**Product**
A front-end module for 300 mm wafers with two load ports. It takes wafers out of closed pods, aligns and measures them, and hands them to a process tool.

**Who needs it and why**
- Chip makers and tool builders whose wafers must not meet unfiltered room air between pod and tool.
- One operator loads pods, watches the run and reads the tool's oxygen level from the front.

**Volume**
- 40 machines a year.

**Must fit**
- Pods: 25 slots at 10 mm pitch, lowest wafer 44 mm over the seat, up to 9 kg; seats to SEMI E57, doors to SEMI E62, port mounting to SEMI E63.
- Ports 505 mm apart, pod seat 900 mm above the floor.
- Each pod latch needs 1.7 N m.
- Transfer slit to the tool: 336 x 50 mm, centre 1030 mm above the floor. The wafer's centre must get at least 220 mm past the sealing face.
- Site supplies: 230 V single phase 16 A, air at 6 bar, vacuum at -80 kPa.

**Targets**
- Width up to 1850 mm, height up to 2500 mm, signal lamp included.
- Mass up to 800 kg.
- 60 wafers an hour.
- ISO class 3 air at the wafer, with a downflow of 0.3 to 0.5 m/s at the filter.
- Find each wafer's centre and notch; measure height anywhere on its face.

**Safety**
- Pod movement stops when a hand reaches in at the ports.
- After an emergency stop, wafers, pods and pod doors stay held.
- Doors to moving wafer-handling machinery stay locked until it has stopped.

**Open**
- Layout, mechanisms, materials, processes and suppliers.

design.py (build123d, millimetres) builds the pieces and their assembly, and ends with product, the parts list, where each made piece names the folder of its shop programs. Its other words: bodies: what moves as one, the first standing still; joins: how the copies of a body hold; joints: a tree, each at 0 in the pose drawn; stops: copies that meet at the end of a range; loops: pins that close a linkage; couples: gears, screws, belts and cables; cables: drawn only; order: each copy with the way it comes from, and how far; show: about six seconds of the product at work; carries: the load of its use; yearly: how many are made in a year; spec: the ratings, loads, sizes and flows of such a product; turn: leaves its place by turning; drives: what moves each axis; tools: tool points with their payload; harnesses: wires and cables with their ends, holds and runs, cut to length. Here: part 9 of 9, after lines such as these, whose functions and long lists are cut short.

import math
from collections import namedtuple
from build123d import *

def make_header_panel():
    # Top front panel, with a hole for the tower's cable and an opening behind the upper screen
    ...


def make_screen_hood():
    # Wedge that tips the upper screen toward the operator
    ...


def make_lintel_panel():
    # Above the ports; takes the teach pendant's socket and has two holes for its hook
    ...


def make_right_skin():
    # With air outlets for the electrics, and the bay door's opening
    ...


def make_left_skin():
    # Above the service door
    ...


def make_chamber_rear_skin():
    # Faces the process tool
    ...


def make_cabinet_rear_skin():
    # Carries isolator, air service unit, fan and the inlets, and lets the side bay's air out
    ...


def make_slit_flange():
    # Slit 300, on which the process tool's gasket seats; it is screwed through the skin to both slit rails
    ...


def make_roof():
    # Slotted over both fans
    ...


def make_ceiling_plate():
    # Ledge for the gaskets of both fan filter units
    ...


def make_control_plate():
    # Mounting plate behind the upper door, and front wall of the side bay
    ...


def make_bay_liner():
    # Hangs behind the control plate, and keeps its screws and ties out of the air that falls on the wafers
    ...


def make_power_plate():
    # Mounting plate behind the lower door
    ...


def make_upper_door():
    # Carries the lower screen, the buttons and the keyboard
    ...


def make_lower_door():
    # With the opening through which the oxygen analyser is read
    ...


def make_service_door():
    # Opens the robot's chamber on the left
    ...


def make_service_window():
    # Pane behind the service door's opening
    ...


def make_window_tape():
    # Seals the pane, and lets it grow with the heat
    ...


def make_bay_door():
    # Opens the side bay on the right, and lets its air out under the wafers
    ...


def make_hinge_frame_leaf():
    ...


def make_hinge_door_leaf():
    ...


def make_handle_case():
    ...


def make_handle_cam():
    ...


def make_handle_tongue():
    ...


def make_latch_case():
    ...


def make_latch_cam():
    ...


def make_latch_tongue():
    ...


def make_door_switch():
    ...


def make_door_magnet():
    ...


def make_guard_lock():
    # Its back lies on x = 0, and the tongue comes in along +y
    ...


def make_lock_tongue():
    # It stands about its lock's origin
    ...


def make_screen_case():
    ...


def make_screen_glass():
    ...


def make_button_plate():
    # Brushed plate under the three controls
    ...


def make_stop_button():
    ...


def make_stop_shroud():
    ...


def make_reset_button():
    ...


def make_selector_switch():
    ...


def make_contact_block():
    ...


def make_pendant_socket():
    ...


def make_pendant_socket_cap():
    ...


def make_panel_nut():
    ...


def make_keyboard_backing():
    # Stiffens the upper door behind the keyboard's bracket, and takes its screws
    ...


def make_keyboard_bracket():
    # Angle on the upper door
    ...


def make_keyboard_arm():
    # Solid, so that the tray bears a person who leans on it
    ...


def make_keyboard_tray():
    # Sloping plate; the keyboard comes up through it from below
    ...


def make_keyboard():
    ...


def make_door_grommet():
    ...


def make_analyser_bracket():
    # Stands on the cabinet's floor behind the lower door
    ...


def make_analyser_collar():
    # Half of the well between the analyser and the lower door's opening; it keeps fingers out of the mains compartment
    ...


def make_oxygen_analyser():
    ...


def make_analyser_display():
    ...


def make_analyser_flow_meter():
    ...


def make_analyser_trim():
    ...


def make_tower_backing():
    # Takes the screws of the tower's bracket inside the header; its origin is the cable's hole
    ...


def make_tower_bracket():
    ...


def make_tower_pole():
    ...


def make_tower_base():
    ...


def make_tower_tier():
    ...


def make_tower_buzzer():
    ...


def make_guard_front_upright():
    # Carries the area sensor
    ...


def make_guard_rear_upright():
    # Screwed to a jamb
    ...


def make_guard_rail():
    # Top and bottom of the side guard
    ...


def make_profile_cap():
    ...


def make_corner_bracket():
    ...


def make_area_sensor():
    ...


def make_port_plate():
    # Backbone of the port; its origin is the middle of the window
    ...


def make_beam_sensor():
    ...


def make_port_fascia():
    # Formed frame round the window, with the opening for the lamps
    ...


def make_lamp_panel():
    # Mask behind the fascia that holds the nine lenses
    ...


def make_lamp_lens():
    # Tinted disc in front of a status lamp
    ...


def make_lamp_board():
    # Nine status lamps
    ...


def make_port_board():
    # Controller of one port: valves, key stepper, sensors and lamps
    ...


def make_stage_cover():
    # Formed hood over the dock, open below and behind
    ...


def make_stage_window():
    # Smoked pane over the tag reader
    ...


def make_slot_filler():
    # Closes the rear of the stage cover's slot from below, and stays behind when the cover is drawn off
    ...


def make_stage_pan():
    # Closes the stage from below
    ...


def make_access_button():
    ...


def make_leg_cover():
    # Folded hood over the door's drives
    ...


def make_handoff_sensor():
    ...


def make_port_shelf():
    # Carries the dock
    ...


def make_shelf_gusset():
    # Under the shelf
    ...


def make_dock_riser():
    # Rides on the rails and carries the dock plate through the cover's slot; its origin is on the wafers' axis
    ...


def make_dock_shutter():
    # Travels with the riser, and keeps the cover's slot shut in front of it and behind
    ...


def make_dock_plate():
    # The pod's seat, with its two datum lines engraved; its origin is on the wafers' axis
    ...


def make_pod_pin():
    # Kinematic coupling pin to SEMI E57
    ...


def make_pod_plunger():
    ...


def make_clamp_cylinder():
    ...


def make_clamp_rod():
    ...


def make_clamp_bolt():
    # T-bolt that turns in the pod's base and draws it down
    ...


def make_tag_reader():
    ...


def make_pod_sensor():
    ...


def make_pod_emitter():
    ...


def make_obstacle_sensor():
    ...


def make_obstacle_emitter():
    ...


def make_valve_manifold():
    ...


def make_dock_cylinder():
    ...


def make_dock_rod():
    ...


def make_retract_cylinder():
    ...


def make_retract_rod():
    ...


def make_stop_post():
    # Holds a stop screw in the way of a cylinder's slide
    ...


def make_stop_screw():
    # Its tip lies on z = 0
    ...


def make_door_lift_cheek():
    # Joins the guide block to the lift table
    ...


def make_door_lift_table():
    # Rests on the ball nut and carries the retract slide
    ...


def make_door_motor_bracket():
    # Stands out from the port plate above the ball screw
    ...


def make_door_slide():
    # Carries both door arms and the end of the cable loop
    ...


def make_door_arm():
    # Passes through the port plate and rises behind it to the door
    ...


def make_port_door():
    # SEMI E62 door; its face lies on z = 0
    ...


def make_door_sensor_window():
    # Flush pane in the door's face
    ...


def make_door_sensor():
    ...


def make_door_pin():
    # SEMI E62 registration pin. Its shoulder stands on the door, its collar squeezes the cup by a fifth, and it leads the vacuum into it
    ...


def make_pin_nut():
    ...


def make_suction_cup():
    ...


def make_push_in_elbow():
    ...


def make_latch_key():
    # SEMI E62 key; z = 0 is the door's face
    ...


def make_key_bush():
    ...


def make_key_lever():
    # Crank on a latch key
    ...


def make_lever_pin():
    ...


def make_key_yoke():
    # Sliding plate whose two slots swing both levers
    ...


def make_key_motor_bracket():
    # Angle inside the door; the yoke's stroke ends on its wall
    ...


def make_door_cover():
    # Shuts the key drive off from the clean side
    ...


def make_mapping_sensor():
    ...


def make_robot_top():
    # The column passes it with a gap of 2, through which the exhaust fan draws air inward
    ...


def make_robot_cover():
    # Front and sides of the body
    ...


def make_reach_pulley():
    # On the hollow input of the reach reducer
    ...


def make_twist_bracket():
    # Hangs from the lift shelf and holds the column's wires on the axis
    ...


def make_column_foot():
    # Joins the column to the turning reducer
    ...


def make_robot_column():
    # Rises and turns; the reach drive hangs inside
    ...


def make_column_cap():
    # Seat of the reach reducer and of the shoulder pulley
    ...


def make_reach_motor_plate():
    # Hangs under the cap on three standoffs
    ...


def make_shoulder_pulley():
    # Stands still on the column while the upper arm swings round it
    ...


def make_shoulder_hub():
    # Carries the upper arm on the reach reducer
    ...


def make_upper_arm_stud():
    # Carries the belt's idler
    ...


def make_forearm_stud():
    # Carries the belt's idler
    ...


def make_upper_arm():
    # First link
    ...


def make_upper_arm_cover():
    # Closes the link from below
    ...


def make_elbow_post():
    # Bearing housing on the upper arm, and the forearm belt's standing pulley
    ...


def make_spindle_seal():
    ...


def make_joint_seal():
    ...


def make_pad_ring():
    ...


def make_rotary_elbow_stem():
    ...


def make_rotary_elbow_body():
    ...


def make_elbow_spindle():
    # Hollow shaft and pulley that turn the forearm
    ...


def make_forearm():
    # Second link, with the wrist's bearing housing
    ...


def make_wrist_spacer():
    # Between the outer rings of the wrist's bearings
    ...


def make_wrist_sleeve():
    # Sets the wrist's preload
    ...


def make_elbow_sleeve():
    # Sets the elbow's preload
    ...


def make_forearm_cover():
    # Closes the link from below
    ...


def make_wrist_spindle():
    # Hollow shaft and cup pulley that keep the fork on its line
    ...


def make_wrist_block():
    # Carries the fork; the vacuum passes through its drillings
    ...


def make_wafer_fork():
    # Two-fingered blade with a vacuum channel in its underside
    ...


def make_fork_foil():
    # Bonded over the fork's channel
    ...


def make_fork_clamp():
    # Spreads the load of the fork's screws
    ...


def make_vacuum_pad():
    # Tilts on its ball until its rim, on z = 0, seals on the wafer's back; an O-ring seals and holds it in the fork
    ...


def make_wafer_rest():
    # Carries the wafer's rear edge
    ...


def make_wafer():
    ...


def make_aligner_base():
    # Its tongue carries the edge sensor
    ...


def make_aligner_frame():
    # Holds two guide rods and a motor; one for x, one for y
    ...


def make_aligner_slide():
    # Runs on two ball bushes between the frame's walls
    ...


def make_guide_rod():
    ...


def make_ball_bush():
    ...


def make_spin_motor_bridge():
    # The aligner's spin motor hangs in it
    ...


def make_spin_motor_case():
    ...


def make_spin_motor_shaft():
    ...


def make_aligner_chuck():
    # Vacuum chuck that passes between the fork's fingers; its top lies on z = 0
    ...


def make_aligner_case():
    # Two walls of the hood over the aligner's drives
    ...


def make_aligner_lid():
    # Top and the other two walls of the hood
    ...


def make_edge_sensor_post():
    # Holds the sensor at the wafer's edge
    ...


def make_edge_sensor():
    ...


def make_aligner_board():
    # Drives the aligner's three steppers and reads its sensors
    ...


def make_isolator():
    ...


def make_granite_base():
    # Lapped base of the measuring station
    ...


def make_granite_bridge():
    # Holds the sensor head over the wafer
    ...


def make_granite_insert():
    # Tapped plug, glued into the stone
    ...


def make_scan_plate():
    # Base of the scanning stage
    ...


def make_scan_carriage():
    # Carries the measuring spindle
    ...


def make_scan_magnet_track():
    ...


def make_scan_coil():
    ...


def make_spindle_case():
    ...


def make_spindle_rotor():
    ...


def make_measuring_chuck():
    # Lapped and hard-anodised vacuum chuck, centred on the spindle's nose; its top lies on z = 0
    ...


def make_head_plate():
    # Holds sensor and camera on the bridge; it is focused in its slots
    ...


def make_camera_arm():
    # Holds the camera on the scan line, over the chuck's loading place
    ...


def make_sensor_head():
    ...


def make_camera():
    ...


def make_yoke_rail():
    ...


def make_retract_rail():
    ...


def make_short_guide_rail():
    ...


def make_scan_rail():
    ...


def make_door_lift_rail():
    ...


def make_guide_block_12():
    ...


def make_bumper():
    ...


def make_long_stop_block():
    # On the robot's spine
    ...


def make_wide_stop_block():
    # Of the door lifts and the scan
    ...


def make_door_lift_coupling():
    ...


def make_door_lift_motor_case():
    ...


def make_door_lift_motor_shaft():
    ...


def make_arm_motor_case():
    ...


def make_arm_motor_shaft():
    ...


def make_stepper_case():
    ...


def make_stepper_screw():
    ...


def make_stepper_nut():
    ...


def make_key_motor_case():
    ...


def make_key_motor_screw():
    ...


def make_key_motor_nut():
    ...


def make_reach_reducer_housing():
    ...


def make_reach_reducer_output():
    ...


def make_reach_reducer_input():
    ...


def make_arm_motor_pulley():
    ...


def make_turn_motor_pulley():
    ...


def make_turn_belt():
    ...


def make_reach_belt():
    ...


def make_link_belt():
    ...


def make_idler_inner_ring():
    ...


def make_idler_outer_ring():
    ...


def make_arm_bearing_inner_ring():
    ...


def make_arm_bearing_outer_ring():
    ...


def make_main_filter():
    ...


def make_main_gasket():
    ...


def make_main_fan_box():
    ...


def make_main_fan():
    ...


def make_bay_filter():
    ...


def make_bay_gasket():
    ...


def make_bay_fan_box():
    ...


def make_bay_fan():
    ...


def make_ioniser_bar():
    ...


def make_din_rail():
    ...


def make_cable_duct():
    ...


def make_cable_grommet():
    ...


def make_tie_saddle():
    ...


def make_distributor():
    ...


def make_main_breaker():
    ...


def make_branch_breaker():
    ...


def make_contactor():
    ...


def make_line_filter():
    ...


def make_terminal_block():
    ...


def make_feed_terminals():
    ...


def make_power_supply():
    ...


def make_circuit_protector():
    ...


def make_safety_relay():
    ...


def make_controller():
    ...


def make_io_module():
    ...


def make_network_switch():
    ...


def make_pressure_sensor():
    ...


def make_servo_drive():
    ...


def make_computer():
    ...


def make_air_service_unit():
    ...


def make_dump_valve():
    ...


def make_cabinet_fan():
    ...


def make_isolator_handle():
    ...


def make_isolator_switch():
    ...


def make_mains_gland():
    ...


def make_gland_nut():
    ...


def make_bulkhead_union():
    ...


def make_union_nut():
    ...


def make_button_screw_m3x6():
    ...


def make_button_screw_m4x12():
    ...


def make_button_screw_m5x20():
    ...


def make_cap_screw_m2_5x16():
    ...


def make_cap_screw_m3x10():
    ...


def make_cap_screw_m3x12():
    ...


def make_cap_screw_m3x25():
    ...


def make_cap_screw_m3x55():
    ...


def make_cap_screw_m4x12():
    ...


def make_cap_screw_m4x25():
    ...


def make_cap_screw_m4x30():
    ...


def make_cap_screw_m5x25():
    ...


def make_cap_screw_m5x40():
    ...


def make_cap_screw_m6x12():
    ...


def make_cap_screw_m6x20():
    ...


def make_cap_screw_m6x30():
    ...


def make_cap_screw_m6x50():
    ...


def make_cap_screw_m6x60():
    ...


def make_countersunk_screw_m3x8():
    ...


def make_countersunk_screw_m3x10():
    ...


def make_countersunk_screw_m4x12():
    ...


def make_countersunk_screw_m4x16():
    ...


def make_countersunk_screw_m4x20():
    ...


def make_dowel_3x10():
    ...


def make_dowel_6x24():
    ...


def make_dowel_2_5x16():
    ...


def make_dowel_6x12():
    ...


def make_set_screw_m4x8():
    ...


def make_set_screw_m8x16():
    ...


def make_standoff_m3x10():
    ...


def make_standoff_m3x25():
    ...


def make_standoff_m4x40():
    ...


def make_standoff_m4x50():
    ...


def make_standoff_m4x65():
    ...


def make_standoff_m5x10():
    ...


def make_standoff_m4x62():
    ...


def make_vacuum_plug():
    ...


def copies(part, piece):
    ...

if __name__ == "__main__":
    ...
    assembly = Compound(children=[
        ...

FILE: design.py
        *copies(make_arm_motor_case(), "Arm motor case"),  # Arm motor case
        *copies(make_arm_motor_shaft(), "Arm motor shaft"),  # Arm motor shaft
        *copies(make_cap_screw_m4x12(), "Cap screw M4x12"),  # Cap screw M4x12
        *copies(make_turn_motor_pulley(), "Turn motor pulley"),  # Turn motor pulley
        *copies(make_turn_belt(), "Turn belt"),  # Turn belt
        *copies(make_twist_bracket(), "Twist bracket"),  # Twist bracket
        *copies(make_cap_screw_m4x30(), "Cap screw M4x30"),  # Cap screw M4x30
        *copies(make_long_stop_block(), "Long stop block"),  # Long stop block
        *copies(make_bumper(), "Bumper"),  # Bumper
        *copies(make_column_foot(), "Column foot"),  # Column foot
        *copies(make_robot_column(), "Robot column"),  # Robot column
        *copies(make_column_cap(), "Column cap"),  # Column cap
        *copies(make_reach_reducer_housing(), "Reach reducer housing"),  # Reach reducer housing
        *copies(make_reach_reducer_output(), "Reach reducer output"),  # Reach reducer output
        *copies(make_reach_reducer_input(), "Reach reducer input"),  # Reach reducer input
        *copies(make_reach_pulley(), "Reach pulley"),  # Reach pulley
        *copies(make_standoff_m4x65(), "Standoff M4x65"),  # Standoff M4x65
        *copies(make_reach_motor_plate(), "Reach motor plate"),  # Reach motor plate
        *copies(make_arm_motor_pulley(), "Arm motor pulley"),  # Arm motor pulley
        *copies(make_reach_belt(), "Reach belt"),  # Reach belt
        *copies(make_cap_screw_m5x25(), "Cap screw M5x25"),  # Cap screw M5x25
        *copies(make_robot_top(), "Robot top"),  # Robot top
        *copies(make_robot_cover(), "Robot cover"),  # Robot cover
        *copies(make_shoulder_pulley(), "Shoulder pulley"),  # Shoulder pulley
        *copies(make_shoulder_hub(), "Shoulder hub"),  # Shoulder hub
        *copies(make_upper_arm(), "Upper arm"),  # Upper arm
        *copies(make_elbow_post(), "Elbow post"),  # Elbow post
        *copies(make_countersunk_screw_m3x10(), "Countersunk screw M3x10"),  # Countersunk screw M3x10
        *copies(make_arm_bearing_outer_ring(), "Arm bearing outer ring"),  # Arm bearing outer ring
        *copies(make_arm_bearing_inner_ring(), "Arm bearing inner ring"),  # Arm bearing inner ring
        *copies(make_elbow_sleeve(), "Elbow sleeve"),  # Elbow sleeve
        *copies(make_elbow_spindle(), "Elbow spindle"),  # Elbow spindle
        *copies(make_tie_saddle(), "Tie saddle"),  # Tie saddle
        *copies(make_upper_arm_stud(), "Upper arm stud"),  # Upper arm stud
        *copies(make_link_belt(), "Link belt"),  # Link belt
        *copies(make_rotary_elbow_body(), "Rotary elbow body"),  # Rotary elbow body
        *copies(make_rotary_elbow_stem(), "Rotary elbow stem"),  # Rotary elbow stem
        *copies(make_cap_screw_m3x55(), "Cap screw M3x55"),  # Cap screw M3x55
        *copies(make_idler_inner_ring(), "Idler inner ring"),  # Idler inner ring
        *copies(make_idler_outer_ring(), "Idler outer ring"),  # Idler outer ring
        *copies(make_upper_arm_cover(), "Upper arm cover"),  # Upper arm cover
        *copies(make_joint_seal(), "Joint seal"),  # Joint seal

        *copies(make_forearm(), "Forearm"),  # Forearm
        *copies(make_wrist_spacer(), "Wrist spacer"),  # Wrist spacer
        *copies(make_wrist_sleeve(), "Wrist sleeve"),  # Wrist sleeve
        *copies(make_wrist_spindle(), "Wrist spindle"),  # Wrist spindle
        *copies(make_forearm_stud(), "Forearm stud"),  # Forearm stud
        *copies(make_push_in_elbow(), "Push-in elbow"),  # Push-in elbow
        *copies(make_vacuum_plug(), "Vacuum plug"),  # Vacuum plug
        *copies(make_forearm_cover(), "Forearm cover"),  # Forearm cover
        *copies(make_wrist_block(), "Wrist block"),  # Wrist block
        *copies(make_spindle_seal(), "Spindle seal"),  # Spindle seal
        *copies(make_wafer_fork(), "Wafer fork"),  # Wafer fork
        *copies(make_fork_foil(), "Fork foil"),  # Fork foil
        *copies(make_wafer_rest(), "Wafer rest"),  # Wafer rest
        *copies(make_vacuum_pad(), "Vacuum pad"),  # Vacuum pad
        *copies(make_pad_ring(), "Pad ring"),  # Pad ring
        *copies(make_dowel_3x10(), "Dowel 3x10"),  # Dowel 3x10
        *copies(make_fork_clamp(), "Fork clamp"),  # Fork clamp
        *copies(make_button_screw_m4x12(), "Button screw M4x12"),  # Button screw M4x12
        *copies(make_wafer(), "Wafer"),  # Wafer
        *copies(make_set_screw_m8x16(), "Set screw M8x16"),  # Set screw M8x16
        *copies(make_standoff_m5x10(), "Standoff M5x10"),  # Standoff M5x10
        *copies(make_aligner_base(), "Aligner base"),  # Aligner base
        *copies(make_aligner_slide(), "Aligner slide"),  # Aligner slide
        *copies(make_ball_bush(), "Ball bush"),  # Ball bush
        *copies(make_stepper_nut(), "Stepper nut"),  # Stepper nut
        *copies(make_cap_screw_m3x25(), "Cap screw M3x25"),  # Cap screw M3x25
        *copies(make_aligner_frame(), "Aligner frame"),  # Aligner frame
        *copies(make_countersunk_screw_m4x12(), "Countersunk screw M4x12"),  # Countersunk screw M4x12
        *copies(make_stepper_case(), "Stepper case"),  # Stepper case
        *copies(make_stepper_screw(), "Stepper screw"),  # Stepper screw
        *copies(make_cap_screw_m2_5x16(), "Cap screw M2.5x16"),  # Cap screw M2.5x16
        *copies(make_guide_rod(), "Guide rod"),  # Guide rod
        *copies(make_set_screw_m4x8(), "Set screw M4x8"),  # Set screw M4x8
        *copies(make_spin_motor_bridge(), "Spin motor bridge"),  # Spin motor bridge
        *copies(make_spin_motor_case(), "Spin motor case"),  # Spin motor case
        *copies(make_spin_motor_shaft(), "Spin motor shaft"),  # Spin motor shaft
        *copies(make_aligner_chuck(), "Aligner chuck"),  # Aligner chuck
        *copies(make_aligner_case(), "Aligner case"),  # Aligner case
        *copies(make_aligner_lid(), "Aligner lid"),  # Aligner lid
        *copies(make_edge_sensor_post(), "Edge sensor post"),  # Edge sensor post
        *copies(make_edge_sensor(), "Edge sensor"),  # Edge sensor
        *copies(make_cap_screw_m3x10(), "Cap screw M3x10"),  # Cap screw M3x10
        *copies(make_isolator(), "Isolator"),  # Isolator
        *copies(make_granite_bridge(), "Granite bridge"),  # Granite bridge
        *copies(make_granite_insert(), "Granite insert"),  # Granite insert
        *copies(make_granite_base(), "Granite base"),  # Granite base
        *copies(make_cap_screw_m6x50(), "Cap screw M6x50"),  # Cap screw M6x50
        *copies(make_scan_plate(), "Scan plate"),  # Scan plate
        *copies(make_scan_rail(), "Scan rail"),  # Scan rail
        *copies(make_scan_magnet_track(), "Scan magnet track"),  # Scan magnet track
        *copies(make_scan_coil(), "Scan coil"),  # Scan coil
        *copies(make_cap_screw_m3x12(), "Cap screw M3x12"),  # Cap screw M3x12
        *copies(make_scan_carriage(), "Scan carriage"),  # Scan carriage
        *copies(make_wide_stop_block(), "Wide stop block"),  # Wide stop block
        *copies(make_spindle_case(), "Spindle case"),  # Spindle case
        *copies(make_spindle_rotor(), "Spindle rotor"),  # Spindle rotor
        *copies(make_measuring_chuck(), "Measuring chuck"),  # Measuring chuck
        *copies(make_cap_screw_m4x25(), "Cap screw M4x25"),  # Cap screw M4x25
        *copies(make_head_plate(), "Head plate"),  # Head plate
        *copies(make_camera_arm(), "Camera arm"),  # Camera arm
        *copies(make_sensor_head(), "Sensor head"),  # Sensor head
        *copies(make_camera(), "Camera"),  # Camera
        *copies(make_cap_screw_m6x20(), "Cap screw M6x20"),  # Cap screw M6x20
        *copies(make_control_plate(), "Control plate"),  # Control plate
        *copies(make_din_rail(), "DIN rail"),  # DIN rail
        *copies(make_controller(), "Controller"),  # Controller
        *copies(make_io_module(), "IO module"),  # IO module
        *copies(make_safety_relay(), "Safety relay"),  # Safety relay
        *copies(make_feed_terminals(), "Feed terminals"),  # Feed terminals
        *copies(make_pressure_sensor(), "Pressure sensor"),  # Pressure sensor
        *copies(make_circuit_protector(), "Circuit protector"),  # Circuit protector
        *copies(make_power_supply(), "Power supply"),  # Power supply
        *copies(make_network_switch(), "Network switch"),  # Network switch
        *copies(make_cable_duct(), "Cable duct"),  # Cable duct
        *copies(make_cable_grommet(), "Cable grommet"),  # Cable grommet
        *copies(make_standoff_m3x10(), "Standoff M3x10"),  # Standoff M3x10
        *copies(make_aligner_board(), "Aligner board"),  # Aligner board
        *copies(make_bay_liner(), "Bay liner"),  # Bay liner
        *copies(make_distributor(), "Distributor"),  # Distributor
        *copies(make_power_plate(), "Power plate"),  # Power plate
        *copies(make_line_filter(), "Line filter"),  # Line filter
        *copies(make_main_breaker(), "Main breaker"),  # Main breaker
        *copies(make_terminal_block(), "Terminal block"),  # Terminal block
        *copies(make_contactor(), "Contactor"),  # Contactor
        *copies(make_branch_breaker(), "Branch breaker"),  # Branch breaker
        *copies(make_servo_drive(), "Servo drive"),  # Servo drive
        *copies(make_dump_valve(), "Dump valve"),  # Dump valve
        *copies(make_computer(), "Computer"),  # Computer
        *copies(make_analyser_bracket(), "Analyser bracket"),  # Analyser bracket
        *copies(make_analyser_collar(), "Analyser collar"),  # Analyser collar
        *copies(make_oxygen_analyser(), "Oxygen analyser"),  # Oxygen analyser
        *copies(make_analyser_display(), "Analyser display"),  # Analyser display
        *copies(make_analyser_flow_meter(), "Analyser flow meter"),  # Analyser flow meter
        *copies(make_analyser_trim(), "Analyser trim"),  # Analyser trim
        *copies(make_ceiling_plate(), "Ceiling plate"),  # Ceiling plate
        *copies(make_ioniser_bar(), "Ioniser bar"),  # Ioniser bar
        *copies(make_main_gasket(), "Main gasket"),  # Main gasket
        *copies(make_main_filter(), "Main filter"),  # Main filter
        *copies(make_main_fan_box(), "Main fan box"),  # Main fan box
        *copies(make_main_fan(), "Main fan"),  # Main fan
        *copies(make_bay_gasket(), "Bay gasket"),  # Bay gasket
        *copies(make_bay_filter(), "Bay filter"),  # Bay filter
        *copies(make_bay_fan_box(), "Bay fan box"),  # Bay fan box
        *copies(make_bay_fan(), "Bay fan"),  # Bay fan
        *copies(make_port_plate(), "Port plate"),  # Port plate
        *copies(make_beam_sensor(), "Beam sensor"),  # Beam sensor
        *copies(make_countersunk_screw_m3x8(), "Countersunk screw M3x8"),  # Countersunk screw M3x8
        *copies(make_door_lift_rail(), "Door lift rail"),  # Door lift rail
        *copies(make_door_lift_coupling(), "Door lift coupling"),  # Door lift coupling
        *copies(make_door_motor_bracket(), "Door motor bracket"),  # Door motor bracket
        *copies(make_door_lift_motor_case(), "Door lift motor case"),  # Door lift motor case
        *copies(make_door_lift_motor_shaft(), "Door lift motor shaft"),  # Door lift motor shaft
        *copies(make_door_lift_table(), "Door lift table"),  # Door lift table
        *copies(make_door_lift_cheek(), "Door lift cheek"),  # Door lift cheek
        *copies(make_cap_screw_m5x40(), "Cap screw M5x40"),  # Cap screw M5x40
        *copies(make_retract_rail(), "Retract rail"),  # Retract rail
        *copies(make_retract_cylinder(), "Retract cylinder"),  # Retract cylinder
        *copies(make_retract_rod(), "Retract rod"),  # Retract rod
        *copies(make_door_slide(), "Door slide"),  # Door slide
        *copies(make_door_arm(), "Door arm"),  # Door arm
        *copies(make_cap_screw_m6x60(), "Cap screw M6x60"),  # Cap screw M6x60
        *copies(make_port_door(), "Port door"),  # Port door
        *copies(make_door_sensor_window(), "Door sensor window"),  # Door sensor window
        *copies(make_suction_cup(), "Suction cup"),  # Suction cup
        *copies(make_door_pin(), "Door pin"),  # Door pin
        *copies(make_pin_nut(), "Pin nut"),  # Pin nut
        *copies(make_door_sensor(), "Door sensor"),  # Door sensor
        *copies(make_key_bush(), "Key bush"),  # Key bush
        *copies(make_latch_key(), "Latch key"),  # Latch key
        *copies(make_key_lever(), "Key lever"),  # Key lever
        *copies(make_dowel_2_5x16(), "Dowel 2.5x16"),  # Dowel 2.5x16
        *copies(make_lever_pin(), "Lever pin"),  # Lever pin
        *copies(make_yoke_rail(), "Yoke rail"),  # Yoke rail
        *copies(make_guide_block_12(), "Guide block 12"),  # Guide block 12
        *copies(make_key_yoke(), "Key yoke"),  # Key yoke
        *copies(make_key_motor_nut(), "Key motor nut"),  # Key motor nut
        *copies(make_button_screw_m3x6(), "Button screw M3x6"),  # Button screw M3x6
        *copies(make_key_motor_bracket(), "Key motor bracket"),  # Key motor bracket
        *copies(make_key_motor_case(), "Key motor case"),  # Key motor case
        *copies(make_key_motor_screw(), "Key motor screw"),  # Key motor screw
        *copies(make_dowel_6x24(), "Dowel 6x24"),  # Dowel 6x24
        *copies(make_standoff_m4x50(), "Standoff M4x50"),  # Standoff M4x50
        *copies(make_countersunk_screw_m4x20(), "Countersunk screw M4x20"),  # Countersunk screw M4x20
        *copies(make_stop_post(), "Stop post"),  # Stop post
        *copies(make_stop_screw(), "Stop screw"),  # Stop screw
        *copies(make_door_cover(), "Door cover"),  # Door cover
        *copies(make_mapping_sensor(), "Mapping sensor"),  # Mapping sensor
        *copies(make_shelf_gusset(), "Shelf gusset"),  # Shelf gusset
        *copies(make_port_shelf(), "Port shelf"),  # Port shelf
        *copies(make_short_guide_rail(), "Short guide rail"),  # Short guide rail
        *copies(make_dock_cylinder(), "Dock cylinder"),  # Dock cylinder
        *copies(make_dock_rod(), "Dock rod"),  # Dock rod
        *copies(make_dock_riser(), "Dock riser"),  # Dock riser
        *copies(make_tag_reader(), "Tag reader"),  # Tag reader
        *copies(make_dock_shutter(), "Dock shutter"),  # Dock shutter
        *copies(make_pod_sensor(), "Pod sensor"),  # Pod sensor
        *copies(make_pod_emitter(), "Pod emitter"),  # Pod emitter
        *copies(make_obstacle_sensor(), "Obstacle sensor"),  # Obstacle sensor
        *copies(make_obstacle_emitter(), "Obstacle emitter"),  # Obstacle emitter
        *copies(make_valve_manifold(), "Valve manifold"),  # Valve manifold
        *copies(make_port_board(), "Port board"),  # Port board
        *copies(make_standoff_m3x25(), "Standoff M3x25"),  # Standoff M3x25
        *copies(make_lamp_board(), "Lamp board"),  # Lamp board
        *copies(make_dock_plate(), "Dock plate"),  # Dock plate
        *copies(make_pod_pin(), "Pod pin"),  # Pod pin
        *copies(make_pod_plunger(), "Pod plunger"),  # Pod plunger
        *copies(make_clamp_cylinder(), "Clamp cylinder"),  # Clamp cylinder
        *copies(make_clamp_rod(), "Clamp rod"),  # Clamp rod
        *copies(make_clamp_bolt(), "Clamp bolt"),  # Clamp bolt
        *copies(make_dowel_6x12(), "Dowel 6x12"),  # Dowel 6x12
        *copies(make_cap_screw_m6x12(), "Cap screw M6x12"),  # Cap screw M6x12
        *copies(make_countersunk_screw_m4x16(), "Countersunk screw M4x16"),  # Countersunk screw M4x16
        *copies(make_standoff_m4x40(), "Standoff M4x40"),  # Standoff M4x40
        *copies(make_port_fascia(), "Port fascia"),  # Port fascia
        *copies(make_lamp_panel(), "Lamp panel"),  # Lamp panel
        *copies(make_lamp_lens(), "Yellow lens"),  # Yellow lens
        *copies(make_lamp_lens(), "Green lens"),  # Green lens
        *copies(make_lamp_lens(), "Blue lens"),  # Blue lens
        *copies(make_lamp_lens(), "Amber lens"),  # Amber lens
        *copies(make_lamp_lens(), "Red lens"),  # Red lens
        *copies(make_leg_cover(), "Leg cover"),  # Leg cover
        *copies(make_handoff_sensor(), "Handoff sensor"),  # Handoff sensor
        *copies(make_standoff_m4x62(), "Standoff M4x62"),  # Standoff M4x62
        *copies(make_slot_filler(), "Slot filler"),  # Slot filler
        *copies(make_stage_cover(), "Stage cover"),  # Stage cover
        *copies(make_stage_window(), "Stage window"),  # Stage window
        *copies(make_access_button(), "Access button"),  # Access button
        *copies(make_stage_pan(), "Stage pan"),  # Stage pan
        *copies(make_lintel_panel(), "Lintel panel"),  # Lintel panel
        *copies(make_pendant_socket(), "Pendant socket"),  # Pendant socket
        *copies(make_panel_nut(), "Panel nut"),  # Panel nut
        *copies(make_pendant_socket_cap(), "Pendant socket cap"),  # Pendant socket cap
        *copies(make_header_panel(), "Header panel"),  # Header panel
        *copies(make_tower_backing(), "Tower backing"),  # Tower backing
        *copies(make_screen_hood(), "Screen hood"),  # Screen hood
        *copies(make_screen_case(), "Screen case"),  # Screen case
        *copies(make_screen_glass(), "Screen glass"),  # Screen glass
        *copies(make_tower_bracket(), "Tower bracket"),  # Tower bracket
        *copies(make_tower_pole(), "Tower pole"),  # Tower pole
        *copies(make_tower_base(), "Tower base"),  # Tower base
        *copies(make_tower_tier(), "Blue tier"),  # Blue tier
        *copies(make_tower_tier(), "Green tier"),  # Green tier
        *copies(make_tower_tier(), "Amber tier"),  # Amber tier
        *copies(make_tower_tier(), "Red tier"),  # Red tier
        *copies(make_tower_buzzer(), "Tower buzzer"),  # Tower buzzer
        *copies(make_door_switch(), "Door switch"),  # Door switch
        *copies(make_upper_door(), "Upper door"),  # Upper door
        *copies(make_keyboard_backing(), "Keyboard backing"),  # Keyboard backing
        *copies(make_hinge_frame_leaf(), "Hinge frame leaf"),  # Hinge frame leaf
        *copies(make_hinge_door_leaf(), "Hinge door leaf"),  # Hinge door leaf
        *copies(make_handle_case(), "Handle case"),  # Handle case
        *copies(make_handle_cam(), "Handle cam"),  # Handle cam
        *copies(make_handle_tongue(), "Handle tongue"),  # Handle tongue
        *copies(make_door_magnet(), "Door magnet"),  # Door magnet
        *copies(make_button_plate(), "Button plate"),  # Button plate
        *copies(make_stop_shroud(), "Stop shroud"),  # Stop shroud
        *copies(make_stop_button(), "Stop button"),  # Stop button
        *copies(make_contact_block(), "Contact block"),  # Contact block
        *copies(make_reset_button(), "Reset button"),  # Reset button
        *copies(make_selector_switch(), "Selector switch"),  # Selector switch
        *copies(make_door_grommet(), "Door grommet"),  # Door grommet
        *copies(make_keyboard_bracket(), "Keyboard bracket"),  # Keyboard bracket
        *copies(make_keyboard_arm(), "Keyboard arm"),  # Keyboard arm
        *copies(make_keyboard_tray(), "Keyboard tray"),  # Keyboard tray
        *copies(make_keyboard(), "Keyboard"),  # Keyboard
        *copies(make_lower_door(), "Lower door"),  # Lower door
        *copies(make_latch_case(), "Latch case"),  # Latch case
        *copies(make_latch_cam(), "Latch cam"),  # Latch cam
        *copies(make_latch_tongue(), "Latch tongue"),  # Latch tongue
        *copies(make_guard_lock(), "Guard lock"),  # Guard lock
        *copies(make_service_door(), "Service door"),  # Service door
        *copies(make_lock_tongue(), "Lock tongue"),  # Lock tongue
        *copies(make_window_tape(), "Window tape"),  # Window tape
        *copies(make_service_window(), "Service window"),  # Service window
        *copies(make_bay_door(), "Bay door"),  # Bay door
        *copies(make_guard_rear_upright(), "Guard rear upright"),  # Guard rear upright
        *copies(make_profile_cap(), "Profile cap"),  # Profile cap
        *copies(make_guard_rail(), "Guard rail"),  # Guard rail
        *copies(make_guard_front_upright(), "Guard front upright"),  # Guard front upright
        *copies(make_cap_screw_m6x30(), "Cap screw M6x30"),  # Cap screw M6x30
        *copies(make_corner_bracket(), "Corner bracket"),  # Corner bracket
        *copies(make_button_screw_m5x20(), "Button screw M5x20"),  # Button screw M5x20
        *copies(make_area_sensor(), "Area sensor"),  # Area sensor
        *copies(make_chamber_rear_skin(), "Chamber rear skin"),  # Chamber rear skin
        *copies(make_cabinet_rear_skin(), "Cabinet rear skin"),  # Cabinet rear skin
        *copies(make_isolator_handle(), "Isolator handle"),  # Isolator handle
        *copies(make_isolator_switch(), "Isolator switch"),  # Isolator switch
        *copies(make_mains_gland(), "Mains gland"),  # Mains gland
        *copies(make_gland_nut(), "Gland nut"),  # Gland nut
        *copies(make_bulkhead_union(), "Bulkhead union"),  # Bulkhead union
        *copies(make_union_nut(), "Union nut"),  # Union nut
        *copies(make_cabinet_fan(), "Cabinet fan"),  # Cabinet fan
        *copies(make_air_service_unit(), "Air service unit"),  # Air service unit
        *copies(make_slit_flange(), "Slit flange"),  # Slit flange
        *copies(make_right_skin(), "Right skin"),  # Right skin
        *copies(make_left_skin(), "Left skin"),  # Left skin
        *copies(make_roof(), "Roof"),  # Roof
    ])
